We keep hearing the same complaint from small repair shops and quad dealers. They have no room or money for a table lift, so they work on motorcycles and ATVs on their knees. I want a low rolling lift jack that one person pushes under the machine, pumps up by foot and works beside. Reckon on 3,000 a year. Trade price should be about €350, so it has to leave the factory for around €170.

It must take machines up to 680 kg. It has to slide under 130 mm of clearance and raise its top to at least 320 mm, staying level within a degree. The top should give the frame rails at least 280 x 280 mm of non-slip support, and there must be somewhere to strap the machine down. To get between a quad's wheels it can't be wider than 460 mm, or longer than 950 mm over its wheels; handle and pedal may stick out behind. One person also has to heave it into a van, so 30 kg at most.

Nobody should need more than 500 N on the pedal. People will work on the raised machine, so it has to hold mechanically at two heights or more, one of them at 300 mm or above, even with all the pressure gone. It must stand steady on the floor while they do. It comes down by foot too, never faster than 0.1 m/s whatever is on it. If someone overloads it, the pump should give up before the steel does. Expect ten lifts a day, damp concrete, spilt oil and little care.

# The design

**What the load does at 130 mm**

1. The load is 680 kg, 6.67 kN. The hard case is the lowest position, where any linkage lies nearly flat and has the least leverage.

**Getting 190 mm of lift out of 130 mm of height**

2. A ram standing under the top loses at once: a single-stage one that lifts 190 mm is longer than 190 mm when closed, and there are 130 mm. The ram must stand behind the load and work through arms.

3. A scissor with a horizontal ram fits the height. With its arms at 7.3° it needs 6.67 / tan 7.3° = 52 kN, and it adds a sliding joint. Two pairs of equal parallel arms keep the top level with plain pins only. I choose those.

4. The arms are 346 mm between pins, and the pivots are 288 mm apart. They swing from 7.3° to about 56°, which takes the pads from 115 to 357 mm. Arms plus span set the frame's length. The saddle also swings back about 149 mm as it rises, so either the machine or the lift must be free to roll.

5. The arms must not lie flatter. Only the rear arms are driven, so the front ones carry thrust along their length: 3.34 / sin 7.3° = 26 kN for a centred load, or 13 kN per pin. At 4° it would be 48 kN. The pivot pins are 11.95 mm in reamed 12 mm holes, headed, class 10.9.

6. The 63 mm front wheels run between rail and inner plate, under the arms. Outside the rail flanges, 36 mm wheels would make the frame 398 + 72 = 470 mm wide, over the limit. The front arms land on rests before they reach the wheels.

**Pulling the arms up from above**

7. The rear arms lie less than 100 mm off the floor when lowered and the closed jack is far taller, so it can't push from below. A frame of two legs and a beam hangs over the jack. The ram pushes the beam up, and the legs pull on sleeves 118 mm along the rear arms.

8. At the bottom the saddle moves 2.87 times as fast as the ram, so the ram needs 6.67 x 2.874 = 19.2 kN. At the top the ratio is 2.33. The jack leans back 26°, away from the machine. The legs then pull within 6° of the ram's line at both ends of travel, and the side load on the ram stays under 2 kN.

9. Each rear arm is 50 x 30 x 4 box tube in S355. It bends under 3.31 kN x 228 mm = 755 Nm at the sleeve, about 160 MPa, plus 23 MPa of pull: roughly half of yield. The 45 x 45 x 3 beam sees 9.6 kN x 81 mm, about 124 MPa.

10. On each side one short drive pin joins leg, sleeve and safety bar, because the jack stands where a through axle would run.

**A foot pump that a light person can work**

11. The bore is 30 mm: 19.2 kN / 707 mm² = 27 MPa. A 25 mm bore would need 39 MPa. With friction I estimate 31.5 MPa, to be tested. The stroke is 95 mm.

12. The plunger is 10 mm. At 31.5 MPa it needs 2,470 N, plus 220 N from its return spring. The pedal lever is 35 mm against about 260 mm, so the tread needs about 360 N. A 12 mm plunger would need about 510 N, over the limit. The price is 43 strokes for a full lift.

13. The overload ball sits on a 3 mm seat under 240 N, so it opens at 34 MPa. It lies on the pump side of the delivery ball and can't let a raised load down.

14. A small second pedal lifts the release ball off its seat, and a bought regulator passes 1 l/min on the way back, whatever the load. The ram sinks at 24 mm/s and the pads at 0.068 m/s at most. An extension spring pulls the empty lift down.

15. The reservoir tube is clamped between base and cap, and so braces the cylinder against the side load.

**Holding without oil**

16. Two flat bars hang on the drive pins and drop behind round teeth on the rail flanges, three a side. They prop the pads at about 200, 280 and 335 mm. One bail joins them, and a spring clip holds it back for lowering.

17. Two M12 screws near the rear take the load off the swivel casters while people work. They are 93 mm long. At 108 mm, a screw backed off more than 9 mm would put its knob in the way of the safety bar, and the machine might then stand on oil alone. From about 3 mm it would already strike the lower end of the clipped-back bail near the top of the lift, all counted from a tip flush with the rail's underside. The shorter screws leave their nuts after 16 mm, with the knob no higher than a 108 mm screw has it at 1 mm.

**What €170 and 3,000 a year allow**

The cost aim rules out pressed shells and their tools. It also settles for greased pins without bushes. Their wear isn't shown: 13 kN on two 3 mm saddle walls is 181 MPa, so ten lifts a day must be run on test, and the walls get bosses if they wear.

- Base, arms, frame: stock angle, flat and box section, sawn, MIG welded and powder coated. After welding, base holes are drilled, sleeves reamed, and all arm pivots drilled and reamed in jigs, so that distortion doesn't matter. Plugs keep the coating out of the pivots.
- Saddles, caster brackets, jack plate: laser cut and bent, with an inside radius of one thickness.
- Legs, lugs, cheeks, link, safety bars: laser cut plate.
- Valve base: sand-cast ductile iron with draft and machining stock, and straight drilled passages closed by plugs.
- Cylinder, ram, cap, plunger, pump barrel: turned, with thread reliefs and lead-ins for the seals. Ram and ram pin are hard chromed.
- Pivot pins: cold headed, hardened, zinc plated.
- Tread: drop forged. Release pedal: investment cast.
- Pads: extruded rubber, cut to length.
- Bought: casters, front wheels, balls, seals, regulator, strainer, clips and fasteners.

**Assembly, from the floor up**

1. Weld, drill, ream and coat the base; fit casters and front wheels.
2. Pin on both arm weldments and the saddle; glue on the pads.
3. Build the jack separately: valves, release rod and pedal, cylinder, ram, reservoir, cap, pump. Fill it, set the overload valve and cap its screw.
4. Bolt the jack to its plate with two M8 bolts.
5. Lower the lifting frame over it and fit the ram pin and return spring. Then join the legs, sleeves and safety bars with the drive pins.
6. Fit clip, pedal, handle and stabilisers; cycle under load.

**Check against the brief**

- 680 kg: met by calculation for arms and beam under a centred load, 183 and 124 of 355 MPa; the bearers under the jack are to be worked out, and the rest is to be proof tested. The estimated 31.5 MPa leaves only 8% up to the valve's 34, so the friction must be measured before release.
- Under 130 mm: met, 115 mm. At least 320 mm: met, 357 mm.
- Level within 1°: met by calculation with new pins, 0.63°; under load and with wear it is to be tested. With 11.88 mm pins the play would add up to 0.48 mm along the arms even at nominal sizes, and 0.48 / sin 7.3° over 288 mm is 0.75° at the lowest height. Holes drilled 0.05 mm oversize, or worn pins, would then exceed 1°. So all arm pivots are drilled and reamed to 12 mm in jigs after welding, with front and rear arms alike within 0.1 mm, base and saddle spans too, and get 11.95 mm pins. Then 4 x 0.05 + 2 x 0.1 = 0.40 mm makes 0.63° and leaves 0.24 mm, at the price of jigs and reaming. The pins' tolerance, the stretch of the loaded arms and saddles, and wear must share that; badly worn pins will still exceed 1°, so the wear at which they are changed has to be fixed.
- Support 280 x 280 mm: met, 322 x 312 mm over the two ribbed rubber pads. Straps: three loops give the places, but the pull that their 6 mm wire takes, above all over the front one's 136 mm, has to be worked out.
- Width 460 mm: met, about 418 mm with the casters swung out. Length 950 mm: met, about 834 mm over the wheels.
- 30 kg: **missed, 37 kg.** The 6 mm rails with doublers, the 4 mm arms and the solid valve base cost the most. By volume they weigh about 17 kg together, and 7 kg is two fifths of that. So the whole welded frame has to be worked out again in thinner, stronger steel, and the valve base with less iron; that will press on the €170.
- Pedal 500 N: met by calculation, about 360 N; the friction is to be tested.
- Mechanical hold: three heights, the top one about 335 mm, so met for the heights; the strength of bars and teeth is to be proof tested.
- Steady on the floor: two stabilisers; the side push that tips a raised machine is to be worked out, then tested.
- Lowering 0.1 m/s: met, 0.068 m/s.
- Overload: met by calculation for arms and beam, 229 and 155 of 355 MPa; the rest is to be proof tested. The ram is capped at 24 kN, 25% over its rated force. Near the top that can still raise up to about 1,050 kg, so the valve guards arms and beam, not the rating; bars, teeth and running gear have to be worked out for that load.
- Ten lifts a day, damp and oil: to be tested.
- €170: not costed; that must be done with the lighter frame, before release. Stock sections, plain pins and bought running gear serve it.

Weak spots I accept: the pedal is a slip fit, so the tread can be lifted about 3 mm. The handle has to come off for transport, by one M8 bolt.

One I don't accept: the weight. The lighter frame and valve base aren't in the model below yet, and that holds up its release.

design.py (build123d, millimetres) builds the pieces and their assembly, and ends with product, the parts list, where each made piece names the folder of its shop programs. Part 1 of 2:

FILE: design.py
"""Motorcycle and ATV lift for 680 kg: parallel arms, a leaning foot-pumped jack, a ratchet safety catch."""
from math import acos, asin, atan2, cos, degrees, hypot, radians, sin, sqrt, tan

from build123d import *


def toward(length, angle):
    """A step in the side view: the angle rises from +x."""
    return Vector(length * cos(radians(angle)), 0, length * sin(radians(angle)))


def tipped(point, angle):
    """A place whose x axis rises by the angle."""
    return Location(point, (0, -angle, 0))


PLATE, HEAVY = 6, 8  # plate of the moving pieces; plate of the bent brackets
SIDES = (-1, 1)  # near, far
UP = (Align.CENTER, Align.CENTER, Align.MIN)
DOWN = (Align.CENTER, Align.CENTER, Align.MAX)

# Base; x = 0 at the rear pivots
TRACK, GAP = 127, 52  # middle of an arm; room between strip and doubler
BASE_Z, BASE_REAR, BASE_FRONT = 7, -29, 655
RAIL_H, RAIL_W, RAIL_T, STRIP_H, STRIP_T = 50, 40, 6, 45, 5  # thicknesses are for the rated load
STRIP, WHEEL_PLATE = (BASE_REAR, 310, STRIP_T, STRIP_H), (556, BASE_FRONT, RAIL_T, STRIP_H)  # from, to, thickness, height
DOUBLER = (BASE_REAR, 420, RAIL_T, RAIL_H)  # doubles the rail's web beside the arms and carries their pins
STRIP_Y, RAIL_Y, FLANGE_Z = TRACK - GAP / 2 - STRIP_T, TRACK + GAP / 2 + RAIL_T, BASE_Z + RAIL_T
WHEEL_PLATE_Y = RAIL_Y - GAP - RAIL_T
PIVOT_Z, SPAN, PIVOT_HOLE = 37, 288, 12  # the arm pivots are reamed after welding
WHEEL_X, WHEEL_D = 637, 63
BASE_HOLES = [(0, PIVOT_Z), (SPAN, PIVOT_Z), (WHEEL_X, WHEEL_D / 2)]
REAR_TUBE, REAR_TUBE_LENGTH = (25, 40, 3), 2 * (RAIL_Y + RAIL_W)
CROSS_TUBE, REAR_BEARER, REAR_BEARER_X = (30, 20, 2.5), (30, 20, 3), 63  # width, height, wall
FRONT_BEARER, BEARER_TIE, FRONT_BEARER_X = (40, 40, 3), (30, 30, 3), 184  # under the jack plate and the arms
SPACER_X, REST_X = 80, 575  # ties across the gap; the lowered front arms land on the front ones, clear of the wheels
TOOTH_D, TOOTH_LENGTH, TOOTH_X, TOOTH_PITCH = 10, 34, 138, 44  # the bars drop behind the last tooth with 5 of the ram's stroke to spare
CASTER_X, CASTER_Y, CASTER_TOP, CASTER_HOLE = -121, 165, 87, 13  # the hole takes an M12 stem
CASTER_WHEEL, CASTER_TRAIL, CASTER_TURN = 54, 15, 76
BRACKET_W, BRACKET_REACH, BRACKET_H, BRACKET_NOSE, BEND_R = 62, 96, 84, 12, 8  # it laps the rear tube from wall to wall
BRACKET_X = BASE_REAR - REAR_TUBE[0]
LOOP_D, REAR_LOOP_X = 6, -82
REAR_LOOP, FRONT_LOOP = [6, (180, 24), 6], [48, (90, 12), 112, (90, 12), 48]
FOOT_X, FOOT_Y, FOOT_HOLE = 11, 183, 14.8  # the hole centres a DIN 929 M12 weld nut
FOOT_D, FOOT_LENGTH, FOOT_THREAD, FOOT_HEAD = 12, 93, 50, (16, 6)  # so short that a backed-off knob stays clear of the safety catch
KNOB_D, KNOB_H, KNOB_HUB, KNOB_HUB_H, KNOB_LOBES = 40, 12, 22, 14, 7

# Arms and saddle
ARM, ARM_REST, ARM_END = 346, 7.3, 16
ARM_H, ARM_W, ARM_WALL = ARM_TUBE = 30, 50, 4
ARM_TIE_D, ARM_TIE_WALL, ARM_TIE_AT, FLAT_TIE, FLAT_TIE_AT = 24, 4, 236, (32, 4), (207, -4)  # the round tie evens an off-centre load
SLEEVE_D, SLEEVE_LENGTH, SLEEVE_AT, SLEEVE_Y = 25, 67, 118, 100
SADDLE_W, SADDLE_H, SADDLE_T, SADDLE_TOP, SADDLE_ENDS = 58.5, 45, 3, 29, (17, 22)
SADDLE_TIE, SADDLE_TIE_AT = (25, 8), (171, -8)
PAD_W, PAD_T, PAD_RIBS, PAD_LENGTH = 58, 5, 6, 322
REAR_PIVOT, FRONT_PIVOT = Vector(0, 0, PIVOT_Z), Vector(SPAN, 0, PIVOT_Z)
SADDLE_PIVOT = REAR_PIVOT + toward(ARM, ARM_REST)
DRIVE = REAR_PIVOT + toward(SLEEVE_AT, ARM_REST) + toward((ARM_H + SLEEVE_D) / 2, ARM_REST + 90)

# Headed pins: shank, length, head, head height, cross hole, its place from the head
PIVOT_PIN, SADDLE_PIN = (11.95, 80, 18, 4, 3, 74), (11.95, 70, 18, 4, 3, 64)  # their play tilts the saddle
WHEEL_PIN = (11.88, 64, 18, 4, 3, 54)  # its clip sits beside the wheel
RAM_PIN = (15.9, 70, 22, 2, 4, 41.2)
DRIVE_HOLE, CUT_PLAY = 16, 0.3  # drilled, in the sleeves reamed; a laser-cut hole is so much larger
AXLE_D, AXLE_LENGTH, AXLE_HOLE, AXLE_Y = 15.8, 101, 93.5, 88  # greased; the play takes up what welding leaves out of line
AXLE_GROOVE = (12, 1.35, 3.6)  # for a DIN 6799 12 clip inside the leg

# Lifting frame, about the drive pins: z along the legs, x forward
YOKE_LEAN, YOKE_W, YOKE_TOP, YOKE_WALL, LEG_END, LEG_Y = 30, 45, 260, 3, 17, 93
EYE = (-6, 197)  # the ram pin
LUG_Y, LUG_R = 12, 15
SOCKET_D, SOCKET_WALL, HANDLE_SOCKET, HANDLE_BOLT = 26, 2.5, 45, 22
HANDLE_TILT, SOCKET_HOLE, TUBE_HOLE = 2, 10.5, 8.5  # back from the legs; holes for a DIN 929 M8 weld nut and its bolt
SOCKET_BOLT = 30  # it passes through the handle's near wall and presses the other against the socket
TUBE_D, HANDLE_WALL, HANDLE = 20, 2.5, [498, (15, 60), 122]
GRIP_D, GRIP_LENGTH, GRIP_END, GRIP_VENT = 29, 126, 4, 7
CLIP_D, CLIP_R, CLIP_SCREWS = 1.4, 3.5, [(5, 178), (5, 141)]
CLIP = [5, (180, CLIP_R), 12.5, (80, CLIP_R), 39, (-180, 3.8), 9.6, (-50, CLIP_R), 1.7, (50, CLIP_R),
        13.9, (100, CLIP_R), 12.3, (-180, CLIP_R), 5]  # its step catches the bail 1.7 deep and holds it with 6 to 9 N

# Safety catch
BAR_W, BAR_TIP, BAR_NOSE, BAR_DROP, BAR_Y = 35, 151, 6.5, 13, 171
BAIL_D, BAIL_R, BAIL_H, BAIL_LEAN = 8, 14, 156, 8
BAIL_AT = (YOKE_W / 2 + BAIL_D / 2, 147.5)  # its crossbar lies on the legs
BAIL = [BAIL_H - BAIL_R, (90, BAIL_R), 2 * (BAR_Y + PLATE / 2 - BAIL_R), (90, BAIL_R), BAIL_H - BAIL_R]

# Jack, about the underside of its base: z along the ram
JACK_LEAN, JACK_H, STROKE = 26, 209, 95
FLANGE, FLANGE_T, BOSS_D, BOSS_H, DRAFT, STOCK = (-58, 46, -54, 57), 10, 72, 52, 1.5, 2
MOUNT_BOLTS, MOUNT_W, MOUNT_BEND, SPOT_FACE = [(-44, -40), (34, 46)], 114, 64, 2
BORE, CYLINDER_D, PORT_Z, FINE = 30, 36, 31, 1.5  # cylinder and pump stand on floors at the same height
SHELL_D, SHELL_WALL, SHELL_Z, FILLER_D, FILLER_Z = 60, 3, 49, 8, 72  # filled to the plug: 105 cm3 of oil, and air above it
CYLINDER_SEAL_T, SEAL_T, BACKUP_T = 2, 1.5, 1.3  # copper rings, back-up rings
SHELL_CORD, SHELL_REBATE = 1.5, (2, 1.15)  # an O-ring at each end of the reservoir; width and depth of its room
CAP_Z, CAP_H, CAP_HEX, CAP_SPIGOT, CAP_STOP, CAP_BORE = 155, 34, 41, 4, 12, 25.1
CYLINDER_Z, SHELL_LENGTH = PORT_Z + CYLINDER_SEAL_T, CAP_Z - SHELL_Z
CYLINDER_LENGTH = CAP_Z + CAP_STOP - 1 - CYLINDER_Z  # it ends short of the cap's shoulder, so that the cap clamps the reservoir
RAM_D, RAM_END_D, RAM_SEAL_Z, CAP_SEAL_Z = 25, 23, 9, 26
PISTON_H = CAP_Z + CAP_STOP - STROKE - PORT_Z
VALVE_Z, SEAT_X, BALL_D, CHAMBER, THROAT, RELEASE_LIFT = 22, 8, 7, 8.5, 5, 2.5
PUMP_Y, OVERLOAD_Y, DELIVERY_Y, RELEASE_Y, NEAR_FACE, FAR_FACE = -47, -28, -7, 18, -64, 34
OVERLOAD_CHAMBER, OVERLOAD_THROAT, OVERLOAD_LIFT, OVERLOAD_SCREW = 10.2, 3, 0.8, 25
INLET_Z, INLET_D = 18, 8  # so close round its ball that this falls back on its seat in the leaning jack
SUCTION_GALLERY, PUMP_GALLERY, LOWERING_GALLERY = (-3.5, 9), (3, VALVE_Z), (15, VALVE_Z)  # x, z
PORT_D, SUCTION_PORT, RETURN_PORT = 6, (-6.5, -22.5), (-15, RELEASE_Y)
SMALL_PORT, PRESSURE_PORT, OVERLOAD_PORT = 4, (11.3, -4), (11.5, -22.3)
LOWERING_Y, LOWERING_LENGTH = 13, 14  # the lowering valve passes 1 l/min under any load: the pads sink at 0.06 m/s
BALL_SITS = sqrt(BALL_D**2 - THROAT**2) / 2  # from a seat's edge to the ball's centre
OVERLOAD_SITS = sqrt(BALL_D**2 - OVERLOAD_THROAT**2) / 2
SPRING_BITE, OVERLOAD_BITE, SPRING_SEAT_X = 2.45, 1.96, 30  # from a ball's centre to its spring; the plug's shoulder
SLOT_W, SLOT_X, ROD_D, ROD_MOUTH, ROD_DEPTH, RETURN_DEPTH, ROD_END = 11, -37, 10, 10.9, 16, 41, -43
RELEASE_PIVOT, LINK_PIVOT, LINK_SLOT, SMALL_PIN = (-47, 43), (34, 42), (13, 20, 32), 8
DOWEL_HOLE, DOWEL_LENGTH, LINK_W, LINK_T, LINK_EYE, LINK_NOSE = 7.97, 24, 12, 12, 18, 6
STUD_Z, STUD_Y, RETURN_Y = 36, 61, 49
PLUNGER_D, PLUNGER_HEAD, PUMP_STROKE, PLUNGER_SEAL_Z = 10, 12, 20, 8
PLUNGER_EYE, PLUNGER_FLATS = 18, (11.5, 20)  # a ball as on an eye bolt; width and length of its flats between the cheeks
SMALL_GROOVE = (6.6, 2.7)  # for a 6.5 x 2 O-ring, on plunger and release rod
BARREL_Z, BARREL_H, BARREL_HEX, BARREL_THREAD, BARREL_FLOOR, BARREL_STEM = PORT_Z + SEAL_T, 58, 19, 18, 4, 6.5
PLUNGER_Z, RETAINER_Z, RETAINER_T, PUMP_PIN_Z = BARREL_Z + BARREL_FLOOR + PUMP_STROKE, 112, 2.5, 148
PEDAL_RAISED, LEVER, SOCKET_Z, PUMP_SOCKET, PUMP_BOLT = 48, 35, 23, (-31, 4), -19
PUMP_SOCKET_BORE, PEDAL_BOLT = 20.25, 20  # the socket's two ends bear the pedal; the bolt, tight on its head, only keeps it in
CHEEK_Y, EYE_R = 6.3, 9
PEDAL_WALL, PEDAL = 3.5, [138, (13, 60), 54]  # the wall bears a body's weight on the tread
TREAD_W, TREAD_L, TREAD_T, TREAD_RIBS, TREAD_LAP = 84, 100, 4, 5, 28
TREAD_KEEL = 5  # under the tread
RELEASE_W, RELEASE_WEB, RELEASE_R, RELEASE_CENTRE, RELEASE_ARC, RELEASE_RIBS = 36, 10, 100, (-126, -3), (43, 85), 8
# Springs: wire, outside, active coils, free length, fitted length
PUMP_SPRING = (2.8, 29, 6, 78, RETAINER_Z - BOSS_H)
VALVE_ROOM = SPRING_SEAT_X - SEAT_X - BALL_SITS - SPRING_BITE
CHECK_SPRING, RELEASE_SPRING = (0.5, 6, 8, 19, VALVE_ROOM), (1.1, 7.2, 8, 21, VALVE_ROOM)
OVERLOAD_SPRING = (1.9, 9.6, 7, 27, 21.2)  # its screw is set to 240 N on the 3 seat: the pump blows off at 34 MPa
HOOK_REACH = 4.9  # from the middle of a stud to the middle of the hook's wire
RETURN_SPRING = (1.8, 16, 68, 150, JACK_H - STUD_Z + 2 * HOOK_REACH)  # it pulls the empty lift down

# Places
REAR_ARM, FRONT_ARM, SADDLE = tipped(REAR_PIVOT, ARM_REST), tipped(FRONT_PIVOT, ARM_REST), Location(SADDLE_PIVOT)
YOKE, CATCH = tipped(DRIVE, YOKE_LEAN), tipped(DRIVE, -BAR_DROP)
RAM_EYE = DRIVE + toward(EYE[0], YOKE_LEAN) + toward(EYE[1], YOKE_LEAN + 90)
JACK = tipped(RAM_EYE - toward(JACK_H, JACK_LEAN + 90), JACK_LEAN)
BAIL_TOP = DRIVE + toward(BAIL_AT[0], YOKE_LEAN) + toward(BAIL_AT[1], YOKE_LEAN + 90)
SOCKET = JACK * tipped((0, PUMP_Y, PUMP_PIN_Z), -PEDAL_RAISED)
LINK_REACH = Vector(-LINK_PIVOT[0], 0, PUMP_PIN_Z - LINK_PIVOT[1]) + toward(LEVER, -PEDAL_RAISED)
MOUNT_REAR = (JACK.position.Z - HEAVY * cos(radians(JACK_LEAN)) - BASE_Z - REAR_BEARER[1]) / sin(radians(JACK_LEAN))
MOUNT_DROP = ((JACK.position + toward(MOUNT_BEND - HEAVY, JACK_LEAN)).Z - BASE_Z - FRONT_BEARER[1]) / cos(radians(JACK_LEAN))
ALONG_X, ALONG_Y = Rot(0, 90, 0), Rot(-90, 0, 0)  # they turn a piece's z axis to +x, +y


# ---------------------------------------------------------------- shapes that recur

def turned(*points):
    """A body of revolution about z from (radius, z) corners."""
    with BuildPart() as body:
        with BuildSketch(Plane.XZ):
            Polygon(*points, align=None)
        revolve(axis=Axis.Z)
    return body.part


def ring(outer, inner, length):
    with BuildPart() as body:
        with BuildSketch():
            Circle(outer / 2)
            Circle(inner / 2, mode=Mode.SUBTRACT)
        extrude(amount=length)
    return body.part


def hexagon(flats, height, z=0):
    with BuildPart() as body:
        with BuildSketch(Plane.XY.offset(z)):
            RegularPolygon(flats / 2, 6, major_radius=False)
        extrude(amount=height)
    return body.part


def box_tube(width, height, wall, length):
    """Along z, about its middle; the corner radius is one and a half walls."""
    with BuildPart() as body:
        with BuildSketch():
            RectangleRounded(width, height, 1.5 * wall)
            RectangleRounded(width - 2 * wall, height - 2 * wall, 0.5 * wall, mode=Mode.SUBTRACT)
        extrude(amount=length / 2, both=True)
    return body.part


def centre_line(steps):
    """Straights and (angle, radius) bends in the xy plane, from the origin along +x."""
    with BuildLine() as line:
        last = Line((0, 0), (steps[0], 0))
        for step in steps[1:]:
            if isinstance(step, tuple):
                last = JernArc(last @ 1, last % 1, step[1], step[0])
            else:
                last = Line(last @ 1, last @ 1 + (last % 1) * step)
    return line.wire()


def bent(steps, d, wall=0):
    path = centre_line(steps)
    with BuildPart() as body:
        with BuildSketch(Plane.YZ):
            Circle(d / 2)
            if wall:
                Circle(d / 2 - wall, mode=Mode.SUBTRACT)
        sweep(path=path)
    return body.part


def cross_holes(d, *points):
    """Through holes along y at (x, z), to subtract."""
    return [Pos(x, 0, z) * ALONG_Y * Solid.make_cylinder(d / 2, 400, Plane.XY.offset(-200)) for x, z in points]


def drilled(d, depth, angle=118):
    """A drilled hole along -z, with the drill's point, to subtract."""
    return turned((0, 5), (d / 2, 5), (d / 2, -depth), (0, -depth - d / 2 / tan(radians(angle / 2))))


def coil(spring):
    wire, outer, _, _, fitted = spring
    return ring(outer, outer - 2 * wire, fitted)


# ---------------------------------------------------------------- base

def make_rail(side):
    """Angle with its flange to +y; the near rail is turned end for end."""
    with BuildPart() as rail:
        with BuildSketch(Plane.YZ.offset(side * BASE_REAR)):
            Rectangle(RAIL_W, RAIL_T, align=Align.MIN)
            Rectangle(RAIL_T, RAIL_H, align=Align.MIN)
        extrude(amount=side * (BASE_FRONT - BASE_REAR))
        add(cross_holes(PIVOT_HOLE, *[(side * x, z - BASE_Z) for x, z in BASE_HOLES]), mode=Mode.SUBTRACT)
        with Locations((side * FOOT_X, FOOT_Y - RAIL_Y, RAIL_T)):
            Hole(FOOT_HOLE / 2)
    return rail.part


def make_strip(start, end, thick, height):
    with BuildPart() as strip:
        with BuildSketch(Plane.YZ.offset(start)):
            Rectangle(thick, height, align=(Align.CENTER, Align.MIN))
        extrude(amount=end - start)
        add(cross_holes(PIVOT_HOLE, *[(x, z - BASE_Z) for x, z in BASE_HOLES]), mode=Mode.SUBTRACT)
    return strip.part


def make_rear_tube():
    return box_tube(*REAR_TUBE, REAR_TUBE_LENGTH)


def make_cross_tube():
    return box_tube(*CROSS_TUBE, 2 * WHEEL_PLATE_Y)


def make_bearer(section):
    return box_tube(*section, 2 * STRIP_Y)


def make_spacer(section):
    return box_tube(*section, GAP)


def make_tooth():
    with BuildPart() as tooth:
        Cylinder(TOOTH_D / 2, TOOTH_LENGTH)
    return tooth.part


def bent_angle(back, drop, width):
    """Plate under z = 0 that runs back along -x from a corner at the origin, and drops from there."""
    with BuildPart() as angle:
        with BuildSketch(Plane.XZ) as section:
            Polygon((0, 0), (-back, 0), (-back, -HEAVY), (-HEAVY, -HEAVY), (-HEAVY, -drop), (0, -drop), align=None)
            fillet(section.vertices().sort_by_distance((0, 0))[0], BEND_R + HEAVY)
            fillet(section.vertices().sort_by_distance((-HEAVY, -HEAVY))[0], BEND_R)
        extrude(amount=width / 2, both=True)
    return angle.part


def bracket_outline(end):
    with BuildSketch() as outline:
        with BuildLine():
            corners = [(BRACKET_NOSE - BRACKET_REACH, side * BRACKET_W / 2) for side in SIDES]
            ThreePointArc(corners[0], (-BRACKET_REACH, 0), corners[1])
            Polyline(corners[1], (end, BRACKET_W / 2), (end, -BRACKET_W / 2), corners[0])
        make_face()
        with Locations((CASTER_X - BRACKET_X, 0)):
            Circle(CASTER_HOLE / 2, mode=Mode.SUBTRACT)
    return outline.sketch


def make_caster_bracket():
    with BuildPart() as bracket:
        add(bent_angle(BRACKET_REACH, BRACKET_H, BRACKET_W))
        extrude(bracket_outline(0), BRACKET_H, dir=(0, 0, -1), mode=Mode.INTERSECT)
    return bracket.part


def make_jack_plate():
    with BuildPart() as plate:
        add(bent_angle(MOUNT_REAR + MOUNT_BEND, MOUNT_DROP, MOUNT_W))
        with Locations(*[(x - MOUNT_BEND, y) for x, y in MOUNT_BOLTS]):
            Hole(4)  # M8
    return plate.part


def make_rear_loop():
    return bent(REAR_LOOP, LOOP_D)


def make_front_loop():
    return bent(FRONT_LOOP, LOOP_D)


def make_stabiliser():
    """M12 screw, from its tip; the knob is moulded round its hexagon head."""
    with BuildPart() as screw:
        Cylinder(FOOT_D / 2, FOOT_LENGTH, align=UP)
        chamfer(screw.edges().sort_by(Axis.Z)[0], 1)
        add(hexagon(*FOOT_HEAD, FOOT_LENGTH))
    return screw.part


def make_knob():
    """z = 0 under the lobes and under the screw's head."""
    with BuildPart() as knob:
        with BuildSketch() as star:
            Circle(KNOB_D / 2)
            with PolarLocations(KNOB_D / 2 + 3, KNOB_LOBES):
                Circle(6.5, mode=Mode.SUBTRACT)
            fillet(star.vertices(), 2.5)
        extrude(amount=KNOB_H)
        draft(knob.faces().filter_by(GeomType.CYLINDER), Plane.XY, 1.5)
        fillet(knob.edges().group_by(Axis.Z)[-1], 1.5)
        with BuildSketch():
            Circle(KNOB_HUB / 2)
        extrude(amount=-KNOB_HUB_H, taper=1.5)
        add(Pos(0, 0, -FOOT_LENGTH) * make_stabiliser(), mode=Mode.SUBTRACT)
    return knob.part


# ---------------------------------------------------------------- arms and saddle

def make_arm():
    """Along x, from its base pivot."""
    with BuildPart() as arm:
        add(Pos(ARM / 2, 0, 0) * ALONG_X * box_tube(*ARM_TUBE, ARM + 2 * ARM_END))
        add(cross_holes(PIVOT_HOLE, (0, 0), (ARM, 0)), mode=Mode.SUBTRACT)
    return arm.part


def make_arm_tie():
    return ring(ARM_TIE_D, ARM_TIE_D - 2 * ARM_TIE_WALL, 2 * TRACK - ARM_W)


def make_sleeve():
    return ring(SLEEVE_D, DRIVE_HOLE, SLEEVE_LENGTH)


def make_flat_tie():
    with BuildPart() as tie:
        Box(FLAT_TIE[0], 2 * TRACK - ARM_W, FLAT_TIE[1])
    return tie.part


def make_saddle():
    """Along x, from its rear pivot."""
    with BuildPart() as saddle:
        with BuildSketch(Plane.YZ.offset(-SADDLE_ENDS[0])):
            for inset, mode in ((0, Mode.ADD), (SADDLE_T, Mode.SUBTRACT)):
                with Locations((0, SADDLE_TOP - SADDLE_H)):
                    RectangleRounded(SADDLE_W - 2 * inset, 2 * (SADDLE_H - inset), 2 * SADDLE_T - inset, mode=mode)
            split(bisect_by=Plane.ZX.offset(SADDLE_TOP - SADDLE_H))
        extrude(amount=SPAN + sum(SADDLE_ENDS))
        add(cross_holes(PIVOT_HOLE, (0, 0), (SPAN, 0)), mode=Mode.SUBTRACT)
    return saddle.part


def make_saddle_tie():
    with BuildPart() as tie:
        Box(SADDLE_TIE[0], 2 * TRACK - SADDLE_W, SADDLE_TIE[1])
    return tie.part

def pad_outline():
    pitch, groove = (PAD_W + 2) / PAD_RIBS, PAD_T - 2
    ribs = [(PAD_W / 2 - k * pitch - across, z) for k in range(PAD_RIBS)
            for across, z in ((0, groove), (1.5, PAD_T), (pitch - 3.5, PAD_T), (pitch - 2, groove))]
    return [(-PAD_W / 2, 0), (PAD_W / 2, 0), *ribs]


def make_pad():
    with BuildPart() as pad:
        with BuildSketch(Plane.YZ):
            Polygon(*pad_outline(), align=None)
        extrude(amount=PAD_LENGTH / 2, both=True)
    return pad.part


def pin_outline(sizes):
    d, length, head, high = sizes[:4]
    return [(0, -high), (head / 2 - 1, -high), (head / 2, 1 - high), (head / 2, 0), (d / 2, 0),
            (d / 2, length - 1), (d / 2 - 1, length), (0, length)]


def make_pin(sizes):
    """The head bears on z = 0; the cross hole runs along y."""
    with BuildPart() as pin:
        add(turned(*pin_outline(sizes)))
        add(cross_holes(sizes[4], (0, sizes[5])), mode=Mode.SUBTRACT)
    return pin.part

def make_drive_axle():
    with BuildPart() as axle:
        Cylinder(AXLE_D / 2, AXLE_LENGTH, align=UP)
        chamfer(axle.edges().filter_by(GeomType.CIRCLE), 1)
        add(Pos(0, 0, AXLE_GROOVE[2]) * ring(20, *AXLE_GROOVE[:2]), mode=Mode.SUBTRACT)
        add(cross_holes(4, (0, AXLE_HOLE)), mode=Mode.SUBTRACT)
    return axle.part


# ---------------------------------------------------------------- lifting frame, handle and catch

def make_leg():
    with BuildPart() as leg:
        with BuildSketch() as outline:
            with Locations((0, -LEG_END)):
                Rectangle(YOKE_W, YOKE_TOP + LEG_END, align=(Align.CENTER, Align.MIN))
            fillet(outline.vertices().group_by(Axis.Y)[-1], 1.5 * YOKE_WALL)  # they follow the beam's corners
            Circle(DRIVE_HOLE / 2, mode=Mode.SUBTRACT)
            with Locations(*CLIP_SCREWS):
                Circle(2.5, mode=Mode.SUBTRACT)  # M5
        extrude(amount=PLATE)
    return leg.part


def make_beam():
    return box_tube(YOKE_W, YOKE_W, YOKE_WALL, 2 * LEG_Y)


def make_ram_lug():
    top = YOKE_TOP - YOKE_W - EYE[1]
    with BuildPart() as lug:
        with BuildSketch() as outline:
            Polygon((-LUG_R, -LUG_R), (LUG_R, -LUG_R), (LUG_R + 9, top), (-LUG_R, top), align=None)
            fillet(outline.vertices().group_by(Axis.Y)[0], 12)
            Circle((DRIVE_HOLE + CUT_PLAY) / 2, mode=Mode.SUBTRACT)
        extrude(amount=PLATE)
    return lug.part


def make_socket(length, bolt, bore=SOCKET_D - 2 * SOCKET_WALL):
    """Along z, with a hole toward +x for the bolt that keeps the tube in."""
    with BuildPart() as socket:
        add(ring(SOCKET_D, bore, length))
        with Locations(Pos(0, 0, bolt) * ALONG_X):
            Cylinder(SOCKET_HOLE / 2, SOCKET_D, align=UP, mode=Mode.SUBTRACT)
    return socket.part


def make_lever_tube(steps, wall, bolt):
    """Along x from its socket end, with a hole toward +y for the bolt's tip."""
    with BuildPart() as tube:
        add(bent(steps, TUBE_D, wall))
        with Locations(Pos(bolt, 0, 0) * ALONG_Y):
            Cylinder(TUBE_HOLE / 2, TUBE_D, align=UP, mode=Mode.SUBTRACT)
    return tube.part


def make_handle():
    return make_lever_tube(HANDLE, HANDLE_WALL, HANDLE_BOLT)


def make_grip():
    """z = 0 at the handle's end; it is stretched over the tube."""
    with BuildPart() as grip:
        with Locations((0, 0, GRIP_END)):
            Cylinder(GRIP_D / 2, GRIP_LENGTH, align=DOWN)
        fillet(grip.edges().filter_by(GeomType.CIRCLE), 3)
        Cylinder(TUBE_D / 2 - 0.6, GRIP_LENGTH, align=DOWN, mode=Mode.SUBTRACT)
        Cylinder(GRIP_VENT / 2, GRIP_END, align=UP, mode=Mode.SUBTRACT)
    return grip.part


def make_clip():
    return bent(CLIP, CLIP_D)


def make_safety_bar():
    """Along x from the drive pin; its rear end lies along the bail."""
    slant, reach = BAIL_LEAN + BAR_DROP, BAIL_TOP - DRIVE
    back = -reach.dot(toward(1, BAIL_LEAN)) - BAIL_D / 2
    heel = [(-back / cos(radians(slant)) - y * tan(radians(slant)), y) for y in (BAR_W / 2, -BAR_W / 2)]
    with BuildPart() as bar:
        with BuildSketch() as outline:
            Polygon(*heel, (BAR_TIP, -BAR_W / 2), (BAR_TIP, BAR_NOSE - BAR_W / 2),
                    (BAR_TIP - BAR_W + BAR_NOSE, BAR_W / 2), align=None)
            fillet(outline.vertices().sort_by(Axis.X)[2:], 2)
            Circle((DRIVE_HOLE + CUT_PLAY) / 2, mode=Mode.SUBTRACT)
        extrude(amount=PLATE)
    return bar.part


def make_bail():
    return bent(BAIL, BAIL_D)


# ---------------------------------------------------------------- jack

def make_base_casting():
    """As cast, with stock on the underside, the top, the front and the near side."""
    rear, front, near, far = FLANGE
    with BuildSketch() as plan:
        Circle(BOSS_D / 2)
        Polygon((-15, NEAR_FACE - STOCK), (front + STOCK, NEAR_FACE - STOCK), (front + STOCK, FAR_FACE + 1), (0, FAR_FACE + 1),
                (0, RELEASE_Y + 11), (rear + 2, RELEASE_Y + 11), (rear + 2, RELEASE_Y - 11), (-15, RELEASE_Y - 11), align=None)
        fillet(plan.vertices(), 6)
    with BuildPart() as casting:
        with BuildSketch(Plane.XY.offset(FLANGE_T)) as flange:
            Polygon((rear, near), (-30, near), (-20, NEAR_FACE - 5.5), (front + 5.5, NEAR_FACE - 5.5), (front + 5.5, far),
                    (rear - 4, far), (rear - 4, -4), (rear, -14), align=None)
            fillet(flange.vertices(), 8)
        extrude(amount=-FLANGE_T - STOCK, taper=-DRAFT)
        with BuildSketch(Plane.XY.offset(FLANGE_T)):
            add(plan.sketch)
            offset(amount=(BOSS_H - FLANGE_T) * tan(radians(DRAFT)))
        extrude(amount=BOSS_H + STOCK - FLANGE_T, taper=DRAFT)
        fillet(casting.faces().filter_by(Plane.XY).sort_by(Axis.Z)[1].inner_wires()[0].edges(), 2)
    return casting.part


# The valve base's holes, each a place and its steps (diameter, depth, point angle). Oil goes from the reservoir through the
# strainer and past the inlet ball to the pump; from the pump gallery past the delivery ball to the cylinder, or past the
# overload ball to the reservoir; and from the cylinder back through the lowering valve and past the release ball
def from_top(x, y):
    return Pos(x, y, BOSS_H)


def from_front(y):
    return Pos(FLANGE[1], y, VALVE_Z) * ALONG_X


def from_near(x, z):
    return Pos(x, NEAR_FACE, z) * Rot(90, 0, 0)


def from_far(x, z):
    return Pos(x, FAR_FACE, z) * ALONG_Y


def seat_depth(edge, chamber, throat):
    """How deep the chamber is drilled for a seat whose edge lies so deep."""
    return edge - (chamber - throat) / 2 * tan(radians(20))


VALVE_DEPTH, PORT_DEPTH, LOWERING_DEPTH = FLANGE[1] - SEAT_X, BOSS_H - PORT_Z, FAR_FACE - LOWERING_Y + LOWERING_LENGTH
# Depths of the taps' tips; the full thread ends three pitches sooner, and every screw's crest stops short of that
PORT_THREAD, VALVE_THREAD, GALLERY_THREAD, LOWERING_THREAD = PORT_DEPTH - 2.5, 18, 10.5, LOWERING_DEPTH - 4
GALLERY_MOUTH = [(10, GALLERY_THREAD, 180), (9, GALLERY_THREAD + 1.5, 180)]  # M10 x 1, for a DIN 908 plug
SPOT_D, DOWEL_DEPTH = 17, PUMP_Y + DOWEL_LENGTH / 2 - NEAR_FACE + 1
ROD_PORT = Pos(SLOT_X, RELEASE_Y, VALVE_Z) * Rot(0, -90, 0)
BASE_BORES = [
    (from_top(0, 0), [(SHELL_D + 0.4, BOSS_H - SHELL_Z, 180), (CYLINDER_D, PORT_THREAD, 180), (CYLINDER_D - FINE, PORT_DEPTH, 180)]),
    (from_top(0, PUMP_Y), [(BARREL_THREAD, PORT_THREAD, 180), (BARREL_THREAD - FINE, PORT_DEPTH, 180),
                           (INLET_D, seat_depth(BOSS_H - INLET_Z, INLET_D, THROAT), 140), (THROAT, BOSS_H - SUCTION_GALLERY[1] + 1, 140)]),
    *[(from_front(y), [(10, VALVE_THREAD, 180), (CHAMBER, seat_depth(VALVE_DEPTH, CHAMBER, THROAT), 140), (THROAT, VALVE_DEPTH + 6, 140)])
      for y in (DELIVERY_Y, RELEASE_Y)],
    (from_front(OVERLOAD_Y), [(12, VALVE_THREAD, 180), (OVERLOAD_CHAMBER, seat_depth(VALVE_DEPTH, OVERLOAD_CHAMBER, OVERLOAD_THROAT), 140),
                              (OVERLOAD_THROAT, VALVE_DEPTH + 3.1, 140)]),
    (from_top(*SUCTION_PORT), [(PORT_D, BOSS_H - SUCTION_GALLERY[1] + 1, 140)]),
    (from_top(*RETURN_PORT), [(PORT_D, BOSS_H - VALVE_Z, 140)]),
    *[(from_top(*port), [(SMALL_PORT, BOSS_H - VALVE_Z, 140)]) for port in (PRESSURE_PORT, OVERLOAD_PORT)],
    (ROD_PORT, [(ROD_MOUTH, 0, 60), (ROD_D, ROD_DEPTH, 180), (ROD_D - 0.2, RETURN_DEPTH, 140)]),
    (from_near(*PUMP_GALLERY), [*GALLERY_MOUTH, (THROAT, DELIVERY_Y - NEAR_FACE + 1, 140)]),
    (from_near(*SUCTION_GALLERY), [*GALLERY_MOUTH, (6.8, SUCTION_PORT[1] - NEAR_FACE + 2, 140)]),
    (from_near(*LINK_PIVOT), [(DOWEL_HOLE, DOWEL_DEPTH, 180), (SMALL_PIN - 0.2, DOWEL_DEPTH + 0.6, 140)]),
    (from_far(*LOWERING_GALLERY), [(SPOT_D, 0, 180), (10, LOWERING_THREAD, 180), (9, LOWERING_DEPTH, 180), (THROAT, FAR_FACE - DELIVERY_Y, 140)]),
    (from_far(0, STUD_Z), [(SPOT_D, 0, 180), (8, 10, 180), (6.8, 12, 140)]),
]


def make_valve_base():
    with BuildPart() as base:
        add(make_base_casting())
        with Locations((FLANGE[1], NEAR_FACE, 0)):
            Box(200, 200, BOSS_H, align=(Align.MAX, Align.MIN, Align.MIN), mode=Mode.INTERSECT)
        with Locations((SLOT_X, RELEASE_Y, 0)):  # slot for the release pedal
            Box(30, SLOT_W, BOSS_H, align=(Align.MAX, Align.CENTER, Align.MIN), mode=Mode.SUBTRACT)
        with BuildSketch(Plane.XY.offset(LINK_SLOT[2])):  # slot for the link
            SlotCenterPoint((FLANGE[1], PUMP_Y), (LINK_SLOT[1] + LINK_SLOT[0] / 2, PUMP_Y), LINK_SLOT[0])
        extrude(amount=BOSS_H, mode=Mode.SUBTRACT)
        for place, steps in BASE_BORES:
            for step in steps:
                add(place * drilled(*step), mode=Mode.SUBTRACT)
        add(cross_holes(DOWEL_HOLE, RELEASE_PIVOT), mode=Mode.SUBTRACT)
        with Locations(*[(x, y, FLANGE_T) for x, y in MOUNT_BOLTS]):
            CounterBoreHole(4.5, SPOT_D / 2, SPOT_FACE)
    return base.part


CYLINDER_FOOT = [(CYLINDER_D / 2 - 1.2, 0), (CYLINDER_D / 2 - 1, 0.2), (CYLINDER_D / 2 - 1, 5), (CYLINDER_D / 2, 6)]
CYLINDER_TOP = [(CYLINDER_D / 2, CYLINDER_LENGTH - 3), (CYLINDER_D / 2 - 1, CYLINDER_LENGTH - 2), (CYLINDER_D / 2 - 1, CYLINDER_LENGTH)]
CYLINDER_MOUTH = [(BORE / 2 + 0.6, CYLINDER_LENGTH), (BORE / 2, CYLINDER_LENGTH - 2)]
VENT_Z, VENT_D, CYLINDER_THREADS = CYLINDER_LENGTH - 21, 6, (20, 17)
RELIEF_D, RELIEF_W, RELIEF_RAMP = 31.4, 7, 2  # wider than the piston's free O-ring, which passes clear of the cross hole; 19 degree ramps
CYLINDER_RELIEF = [(BORE / 2, VENT_Z + RELIEF_W / 2 + RELIEF_RAMP), (RELIEF_D / 2, VENT_Z + RELIEF_W / 2),
                   (RELIEF_D / 2, VENT_Z - RELIEF_W / 2), (BORE / 2, VENT_Z - RELIEF_W / 2 - RELIEF_RAMP)]


def make_cylinder():
    """M36 x 1.5 at both ends. The cross hole, above the seal's travel, takes the pin that screws it in, and vents the room above the piston."""
    with BuildPart() as cylinder:
        add(turned((BORE / 2, 0), *CYLINDER_FOOT, *CYLINDER_TOP, *CYLINDER_MOUTH, *CYLINDER_RELIEF))
        add(cross_holes(VENT_D, (0, VENT_Z)), mode=Mode.SUBTRACT)
    return cylinder.part


SHELL_BORE = SHELL_D - 2 * SHELL_WALL
SHELL_FOOT = [(SHELL_D / 2 - SHELL_REBATE[0], 0), (SHELL_D / 2 - SHELL_REBATE[0], SHELL_REBATE[1]), (SHELL_D / 2, SHELL_REBATE[1])]
SHELL_TOP = [(SHELL_BORE / 2 + SHELL_REBATE[0], SHELL_LENGTH), (SHELL_BORE / 2 + SHELL_REBATE[0], SHELL_LENGTH - SHELL_REBATE[1]),
             (SHELL_BORE / 2, SHELL_LENGTH - SHELL_REBATE[1])]


def make_reservoir():
    """Clamped metal to metal between base and cap, it braces the cylinder against the lifting frame's side load."""
    with BuildPart() as shell:
        add(turned((SHELL_BORE / 2, 0), *SHELL_FOOT, (SHELL_D / 2, SHELL_LENGTH), *SHELL_TOP))
        with Locations(Pos(0, 0, FILLER_Z) * ALONG_X):
            Cylinder(FILLER_D / 2, SHELL_D, align=UP, mode=Mode.SUBTRACT)
    return shell.part


CAP_HEX_H, CAP_GROOVE, CAP_RELIEF = 10, (28.9, 3.2), (CYLINDER_D + 0.4, 3)
CAP_OUTLINE = [(SHELL_BORE / 2 - 0.2, -CAP_SPIGOT), (SHELL_BORE / 2 - 0.2, 0), (SHELL_D / 2, 0),
               (SHELL_D / 2, 10), (24, CAP_H - CAP_HEX_H), (24, CAP_H - 1), (23, CAP_H)]


def make_cap():
    """z = 0 on the reservoir. Its thread runs out in a relief; the shoulder behind that stops the piston."""
    with BuildPart() as cap:
        add(turned(*CAP_OUTLINE, (CAP_BORE / 2, CAP_H), (CAP_BORE / 2, CAP_STOP), (CYLINDER_D / 2, CAP_STOP), (CYLINDER_D / 2, -CAP_SPIGOT)))
        with Locations((0, 0, CAP_STOP)):
            Cylinder(CAP_RELIEF[0] / 2, CAP_RELIEF[1], align=DOWN, mode=Mode.SUBTRACT)
        with Locations((0, 0, CAP_SEAL_Z)):
            Cylinder(CAP_GROOVE[0] / 2, CAP_GROOVE[1], mode=Mode.SUBTRACT)
        with BuildSketch(Plane.XY.offset(CAP_H)):
            Circle(SHELL_D)
            RegularPolygon(CAP_HEX / 2, 6, major_radius=False, mode=Mode.SUBTRACT)
        extrude(amount=-CAP_HEX_H, mode=Mode.SUBTRACT)
    return cap.part


RAM_EYE_Z, RAM_GROOVE = JACK_H - PORT_Z, (25, 3.8)
RAM_END_Z = RAM_EYE_Z - LUG_R - 3  # the thin end reaches past the lugs
RAM_OUTLINE = [(8, 0), (8, 3), (BORE / 2 - 1, 3), (BORE / 2 - 0.04, 4), (BORE / 2 - 0.04, PISTON_H - 10), (BORE / 2 - 0.7, PISTON_H - 9),
               (BORE / 2 - 0.7, PISTON_H), (RAM_D / 2 - 0.04, PISTON_H), (RAM_D / 2 - 0.04, RAM_END_Z - 3), (RAM_END_D / 2, RAM_END_Z),
               (RAM_END_D / 2, RAM_EYE_Z + 13), (RAM_END_D / 2 - 1, RAM_EYE_Z + 14)]


def make_ram():
    """Its end is thinner, so that the cap's O-ring passes clear of the eye's edges."""
    with BuildPart() as ram:
        add(turned((0, 0), *RAM_OUTLINE, (0, RAM_EYE_Z + 14)))
        add(Pos(0, 0, RAM_SEAL_Z - RAM_GROOVE[1] / 2) * ring(BORE, RAM_GROOVE[0], RAM_GROOVE[1] + BACKUP_T), mode=Mode.SUBTRACT)
        add(cross_holes(DRIVE_HOLE, (0, RAM_EYE_Z)), mode=Mode.SUBTRACT)
    return ram.part


HOOK_STUB, HOOK_GROOVE = (11, 48), (8, 2.5, RETURN_Y + LUG_Y + PLATE)  # diameter, from the head; diameter, width, from the head
RAM_PIN_STUB = [(RAM_PIN[0] / 2, HOOK_STUB[1] - 3), (HOOK_STUB[0] / 2, HOOK_STUB[1]), (HOOK_STUB[0] / 2, RAM_PIN[1])]


def make_ram_pin():
    with BuildPart() as pin:
        add(turned(*pin_outline(RAM_PIN)[:5], *RAM_PIN_STUB, (0, RAM_PIN[1])))
        add(cross_holes(RAM_PIN[4], (0, RAM_PIN[5])), mode=Mode.SUBTRACT)
        add(Pos(0, 0, HOOK_GROOVE[2] - HOOK_GROOVE[1] / 2) * ring(20, *HOOK_GROOVE[:2]), mode=Mode.SUBTRACT)
    return pin.part


def make_return_spring():
    """The studs pass through its hooks."""
    with BuildPart() as spring:
        add(coil(RETURN_SPRING))
        add(cross_holes(HOOK_STUB[0], (0, HOOK_REACH), (0, RETURN_SPRING[4] - HOOK_REACH)), mode=Mode.SUBTRACT)
    return spring.part


BARREL_NECK, BARREL_PORT, BARREL_PORT_Y = BOSS_H - BARREL_Z + 2, 3, 3.3
BARREL_OUTLINE = [(1.5, -BARREL_STEM), (1.5, 0), (7.6, 0), (8, 0.4), (8, 6), (BARREL_THREAD / 2, 7), (BARREL_THREAD / 2, BARREL_NECK - 3),
                  (8, BARREL_NECK - 3), (8, BARREL_NECK)]
BARREL_MOUTH = [(PLUNGER_D / 2 + 0.55, BARREL_H), (PLUNGER_D / 2, BARREL_H - 1.5)]  # leads the O-ring in at 20 degrees


def make_pump_barrel():
    """M18 x 1.5; z = 0 on its copper ring. The floor stops the plunger, and the stem under it the inlet ball."""
    with BuildPart() as barrel:
        add(turned((0, -BARREL_STEM), *BARREL_OUTLINE, (0, BARREL_NECK)))
        add(hexagon(BARREL_HEX, BARREL_H - BARREL_NECK, BARREL_NECK))
        add(turned((0, BARREL_H), *BARREL_MOUTH, (PLUNGER_D / 2, BARREL_FLOOR), (0, BARREL_FLOOR)), mode=Mode.SUBTRACT)
        with GridLocations(0, 2 * BARREL_PORT_Y, 1, 2):
            Hole(BARREL_PORT / 2)
    return barrel.part


PLUNGER_PIN_Z, PLUNGER_SHANK = PUMP_PIN_Z - PLUNGER_Z, RETAINER_Z + RETAINER_T - PLUNGER_Z
PLUNGER_NECK, PLUNGER_TOP = PLUNGER_PIN_Z - sqrt(PLUNGER_EYE**2 - PLUNGER_HEAD**2) / 2, PLUNGER_PIN_Z + PLUNGER_EYE / 2
PLUNGER_OUTLINE = [(PLUNGER_D / 2 - 0.8, 0), (PLUNGER_D / 2 - 0.02, 1), (PLUNGER_D / 2 - 0.02, PLUNGER_SHANK), (PLUNGER_HEAD / 2, PLUNGER_SHANK),
                   (PLUNGER_HEAD / 2, PLUNGER_NECK)]


def make_plunger():
    """The spring's retainer bears under its head."""
    with BuildPart() as plunger:
        with BuildSketch(Plane.XZ):
            with BuildLine():
                Polyline((0, PLUNGER_TOP), (0, 0), *PLUNGER_OUTLINE)
                ThreePointArc(PLUNGER_OUTLINE[-1], (PLUNGER_EYE / 2, PLUNGER_PIN_Z), (0, PLUNGER_TOP))
            make_face()
        revolve(axis=Axis.Z)
        with BuildSketch(Plane.XY.offset(PLUNGER_TOP - PLUNGER_FLATS[1])):
            Circle(PLUNGER_EYE)
            Rectangle(3 * PLUNGER_EYE, PLUNGER_FLATS[0], mode=Mode.SUBTRACT)
        extrude(amount=PLUNGER_FLATS[1], mode=Mode.SUBTRACT)
        add(Pos(0, 0, PLUNGER_SEAL_Z - SMALL_GROOVE[1] / 2) * ring(PLUNGER_D, SMALL_GROOVE[0], SMALL_GROOVE[1] + BACKUP_T), mode=Mode.SUBTRACT)
        add(cross_holes(SMALL_PIN + 0.1, (0, PLUNGER_PIN_Z)), mode=Mode.SUBTRACT)
    return plunger.part

def make_link():
    """Along x from its foot; its nose meets the plunger's head, which stops the raised pedal."""
    along, nose_x = LINK_REACH.normalized(), LINK_REACH.length + LINK_NOSE
    nose_y = (LINK_PIVOT[0] + nose_x * along.X - PLUNGER_HEAD / 2 - LINK_NOSE) / along.Z
    with BuildPart() as link:
        with BuildSketch():
            Rectangle(LINK_REACH.length, LINK_W, align=(Align.MIN, Align.CENTER))
            SlotArc(Edge.make_line((LINK_REACH.length, 0), (nose_x, nose_y)), 2 * LINK_NOSE)
            with Locations((0, 0), (LINK_REACH.length, 0)):
                Circle(LINK_EYE / 2)
                Circle(SMALL_PIN / 2 + 0.05, mode=Mode.SUBTRACT)
        extrude(amount=LINK_T)
    return link.part

def make_cheek():
    """From the plunger pin; its top edge lies along the socket."""
    top = SOCKET_Z - sqrt((SOCKET_D / 2)**2 - CHEEK_Y**2)
    with BuildPart() as cheek:
        with BuildSketch() as outline:
            Polygon((PUMP_SOCKET[0] + 3, top), (PUMP_SOCKET[0] + 3, top - 4), (-6, -EYE_R - 1), (LEVER + EYE_R + 1, -EYE_R - 1),
                    (LEVER + EYE_R + 1, EYE_R + 1), (PUMP_SOCKET[1], top), align=None)
            fillet(outline.vertices().group_by(Axis.X)[-1], EYE_R)
            with Locations((0, 0), (LEVER, 0)):
                Circle((SMALL_PIN + CUT_PLAY) / 2, mode=Mode.SUBTRACT)
        extrude(amount=PLATE)
    return cheek.part


def make_pump_socket():
    return make_socket(PUMP_SOCKET[1] - PUMP_SOCKET[0], PUMP_SOCKET[1] - PUMP_BOLT, PUMP_SOCKET_BORE)


def make_pedal_tube():
    return make_lever_tube(PEDAL, PEDAL_WALL, PUMP_SOCKET[1] - PUMP_BOLT)


def make_tread():
    """Along x from its front edge: ribs on top; two stiffeners under it, and a keel that is welded to the tube."""
    with BuildPart() as tread:
        with BuildSketch() as outline:
            Rectangle(TREAD_L, TREAD_W, align=(Align.MIN, Align.CENTER))
            chamfer(outline.vertices().group_by(Axis.X)[0], 22)
            fillet(outline.vertices(), 4)
        extrude(amount=TREAD_T, taper=7)
        with BuildSketch(Plane.XY.offset(TREAD_T)):
            with Locations((TREAD_L / 2 + 6, 0)), GridLocations(0, TREAD_W / (TREAD_RIBS + 1), 1, TREAD_RIBS):
                SlotOverall(TREAD_L - 20, 8)
        extrude(amount=2.5, taper=30)
        with BuildSketch():
            with Locations((TREAD_L / 2 + 7, 0)), GridLocations(0, 4 * TREAD_W / (TREAD_RIBS + 1), 1, 2):
                SlotOverall(TREAD_L - 18, 8)
            with Locations((TREAD_LAP / 2 + 2, 0)):
                SlotOverall(TREAD_LAP, 12)
        extrude(amount=-TREAD_KEEL, taper=10)
    return tread.part


TOE_R, TOE_DROP, TAIL_DROPS, HEEL = 5, RELEASE_PIVOT[1] - VALVE_Z, (35, 28.5), (9.4, 9)  # inside the slot
SLOT_FLOOR = SLOT_X - RELEASE_PIVOT[0]
RELEASE_SWING = degrees(asin(RELEASE_LIFT / TOE_DROP))
RELEASE_PLAY = degrees(atan2(HEEL[1], HEEL[0]) - acos(SLOT_FLOOR / hypot(*HEEL)))  # free lift, so that the ball always seats


def make_release_pedal():
    """About its pivot, in the xy plane: the toe pushes the rod, heel and tail stop on the slot's floor."""
    toe = ROD_END - RELEASE_PIVOT[0] - TOE_R
    tail = [(SLOT_FLOOR / cos(radians(RELEASE_SWING)) - drop * tan(radians(RELEASE_SWING)), -drop) for drop in TAIL_DROPS]
    start, end = RELEASE_ARC
    band = CenterArc(RELEASE_CENTRE, RELEASE_R - 2.5, start, end - start)
    with BuildPart() as pedal:
        with BuildSketch():
            Polygon((HEEL[0], 5), HEEL, (3, 13), band @ 0, band @ 0.18, band @ 0.36, (-72, 60), (-13, 0), (-12, -TOE_DROP), (-4, -TAIL_DROPS[0]),
                    *tail, (toe + 3, -TOE_DROP - 6), (toe + 3, 6 - TOE_DROP), (8, -4), align=None)
            with Locations((toe, -TOE_DROP)):
                Circle(TOE_R)
            Circle(SMALL_PIN / 2 + 0.1, mode=Mode.SUBTRACT)
        extrude(amount=RELEASE_WEB / 2, both=True)
        with BuildSketch():
            SlotArc(band, 5)
            with Locations(RELEASE_CENTRE), PolarLocations(RELEASE_R - 0.5, RELEASE_RIBS, start + 2, end - start - 4, endpoint=True):
                Circle(2)
        extrude(amount=RELEASE_W / 2, both=True)
    return pedal.part


ROD_LENGTH, ROD_SEAL_Z = SEAT_X + BALL_SITS - BALL_D / 2 - ROD_END, 12
ROD_OUTLINE = [(ROD_D / 2 - 0.5, 0), (ROD_D / 2 - 0.03, 0.5), (ROD_D / 2 - 0.03, 18), (1.75, 18), (1.75, 39), (1, 40), (1, ROD_LENGTH)]


def make_release_rod():
    with BuildPart() as rod:
        add(turned((0, 0), *ROD_OUTLINE, (0, ROD_LENGTH)))
        add(Pos(0, 0, ROD_SEAL_Z - SMALL_GROOVE[1] / 2) * ring(ROD_D, *SMALL_GROOVE), mode=Mode.SUBTRACT)
    return rod.part


PLUG_X, PLUG_HEAD = FLANGE[1] + SEAL_T, (14, 6)
PLUG_SEAT, PLUG_TIP = PLUG_X - SPRING_SEAT_X, 30
BALL_LIFT = PLUG_X - PLUG_TIP - SEAT_X - BALL_SITS - BALL_D / 2
PLUG_OUTLINE = [(4, 0), (4, 3), (5, 3), (5, 13), (3.8, 14), (3.8, PLUG_SEAT), (2, PLUG_SEAT), (2, PLUG_TIP)]


def make_valve_plug():
    """M10; the shoulder seats the valve spring, the stem stops the ball."""
    with BuildPart() as plug:
        add(turned((0, 0), *PLUG_OUTLINE, (0, PLUG_TIP)))
        add(hexagon(*PLUG_HEAD, -PLUG_HEAD[1]))
    return plug.part


# ---------------------------------------------------------------- bought parts

def hex_bolt(d, length, flats, head):
    with BuildPart() as bolt:
        add(hexagon(flats, head))
        Cylinder(d / 2, length, align=DOWN)
    return bolt.part


def set_screw(d, length):
    with BuildPart() as screw:
        Cylinder(d / 2, length, align=DOWN)
        add(hexagon(d / 2, -0.39 * length), mode=Mode.SUBTRACT)
    return screw.part


def hex_nut(d, flats, height):
    with BuildPart() as nut:
        add(hexagon(flats, height))
        Hole(d / 2)
    return nut.part


def weld_nut(d, flats, height, hole):
    with BuildPart() as nut:
        add(hex_nut(d, flats, height))
        add(Pos(0, 0, -d / 10) * ring(hole - 0.1, d, d / 10))
    return nut.part


def dome_nut():
    with BuildPart() as nut:
        add(hexagon(18, 9.6))
        Cylinder(8.55, 15.45, align=UP)
        with Locations((0, 0, 15.45)):
            Sphere(8.55)
        Cylinder(6, 14.4, align=UP, mode=Mode.SUBTRACT)
    return nut.part


def pan_screw():
    with BuildPart() as screw:
        Cylinder(4.75, 3.7, align=UP)
        fillet(screw.edges().sort_by(Axis.Z)[-1], 2)
        Cylinder(2.5, 8, align=DOWN)
        with Locations((0, 0, 3.7)):
            for turn in (0, 90):
                Box(4.6, 1, 4, rotation=(0, 0, turn), mode=Mode.SUBTRACT)
    return screw.part


def e_clip(groove, outer, thick):
    with BuildPart() as clip:
        add(ring(outer, groove, thick))
        Box(outer, 0.85 * groove, 2 * thick, align=(Align.MIN, Align.CENTER, Align.CENTER), mode=Mode.SUBTRACT)
    return clip.part


def r_clip():
    """The straight leg lies along y through the pin; the other springs round it."""
    return Pos(0, -17, 0) * Rot(0, 0, 90) * bent([30.7, (215, 4.5), 5.17, (-75, 2), (80, 6.93), (-60, 2), 5], 2)


def split_pin():
    """Along y through the pin, with its legs spread."""
    return Pos(4.2, -16.3, 0) * Rot(0, 0, 110) * bent([9, (-20, 3), 13.6, (-50, 2), (280, 2.6), (-50, 2), 13.6, (-20, 3), 9], 1.6)


CLEVIS_GRIP = 2 * (CHEEK_Y + PLATE) + 0.8


def clevis_pin():
    with BuildPart() as pin:
        Cylinder(6, 2, align=DOWN)
        Cylinder(SMALL_PIN / 2, CLEVIS_GRIP + 2.2, align=UP)
        add(Pos(0, 0, CLEVIS_GRIP) * ring(10, 6, 0.75), mode=Mode.SUBTRACT)  # DIN 6799 6
    return pin.part


def gallery_plug():
    with BuildPart() as plug:
        Cylinder(7, 3, align=UP)
        Cylinder(5, 8, align=DOWN)
        add(hexagon(5, -5, 3), mode=Mode.SUBTRACT)
    return plug.part


def lowering_valve():
    with BuildPart() as valve:
        Cylinder(5, 6, align=DOWN)
        Cylinder(4.4, LOWERING_LENGTH, align=DOWN)
        add(hexagon(5, -3), mode=Mode.SUBTRACT)
        Hole(1.5)
    return valve.part


def strainer():
    with BuildPart() as body:
        Cylinder(PORT_D / 2 + 0.5, 10, align=UP)
        Cylinder(PORT_D / 2 + 0.1, 6, align=DOWN)
        with Locations((0, 0, 9)):
            Cylinder(2, 15, align=DOWN, mode=Mode.SUBTRACT)
            Box(10, 3, 8, align=DOWN, mode=Mode.SUBTRACT)
    return body.part


def filler_plug():
    return turned((0, 3), (6, 3), (6, 0), (FILLER_D / 2 + 0.5, 0), (FILLER_D / 2 + 0.5, -3.6), (5.2, -3.8), (3.4, -7), (0, -7))


def o_ring(bore, cord):
    return Torus((bore + cord) / 2, cord / 2)


def backup_ring(outer, inner):
    """Slit on the slant, so that it winds into its groove and still closes the gap."""
    with BuildPart() as body:
        add(ring(outer, inner, BACKUP_T))
        with Locations(Pos(outer / 2, 0, BACKUP_T / 2) * Rot(60, 0, 0)):
            Box(outer, 0.1, 4 * BACKUP_T, mode=Mode.SUBTRACT)
    return body.part


def wheel(d, width, hub, bore):
    with BuildPart() as body:
        Cylinder(d / 2, width)
        fillet(body.edges().filter_by(GeomType.CIRCLE), 3)
        for side in SIDES:
            add(Pos(0, 0, side * width / 2 - 3) * ring(d - 12, 20, 6), mode=Mode.SUBTRACT)
        Cylinder(10, hub)
        Hole(bore / 2)
    return body.part


def caster_stem():
    """z = 0 under the bracket."""
    return turned((0, 25), (6, 25), (6, 0), (26, 0), (28, -2), (28, -7), (24, -10), (0, -10))
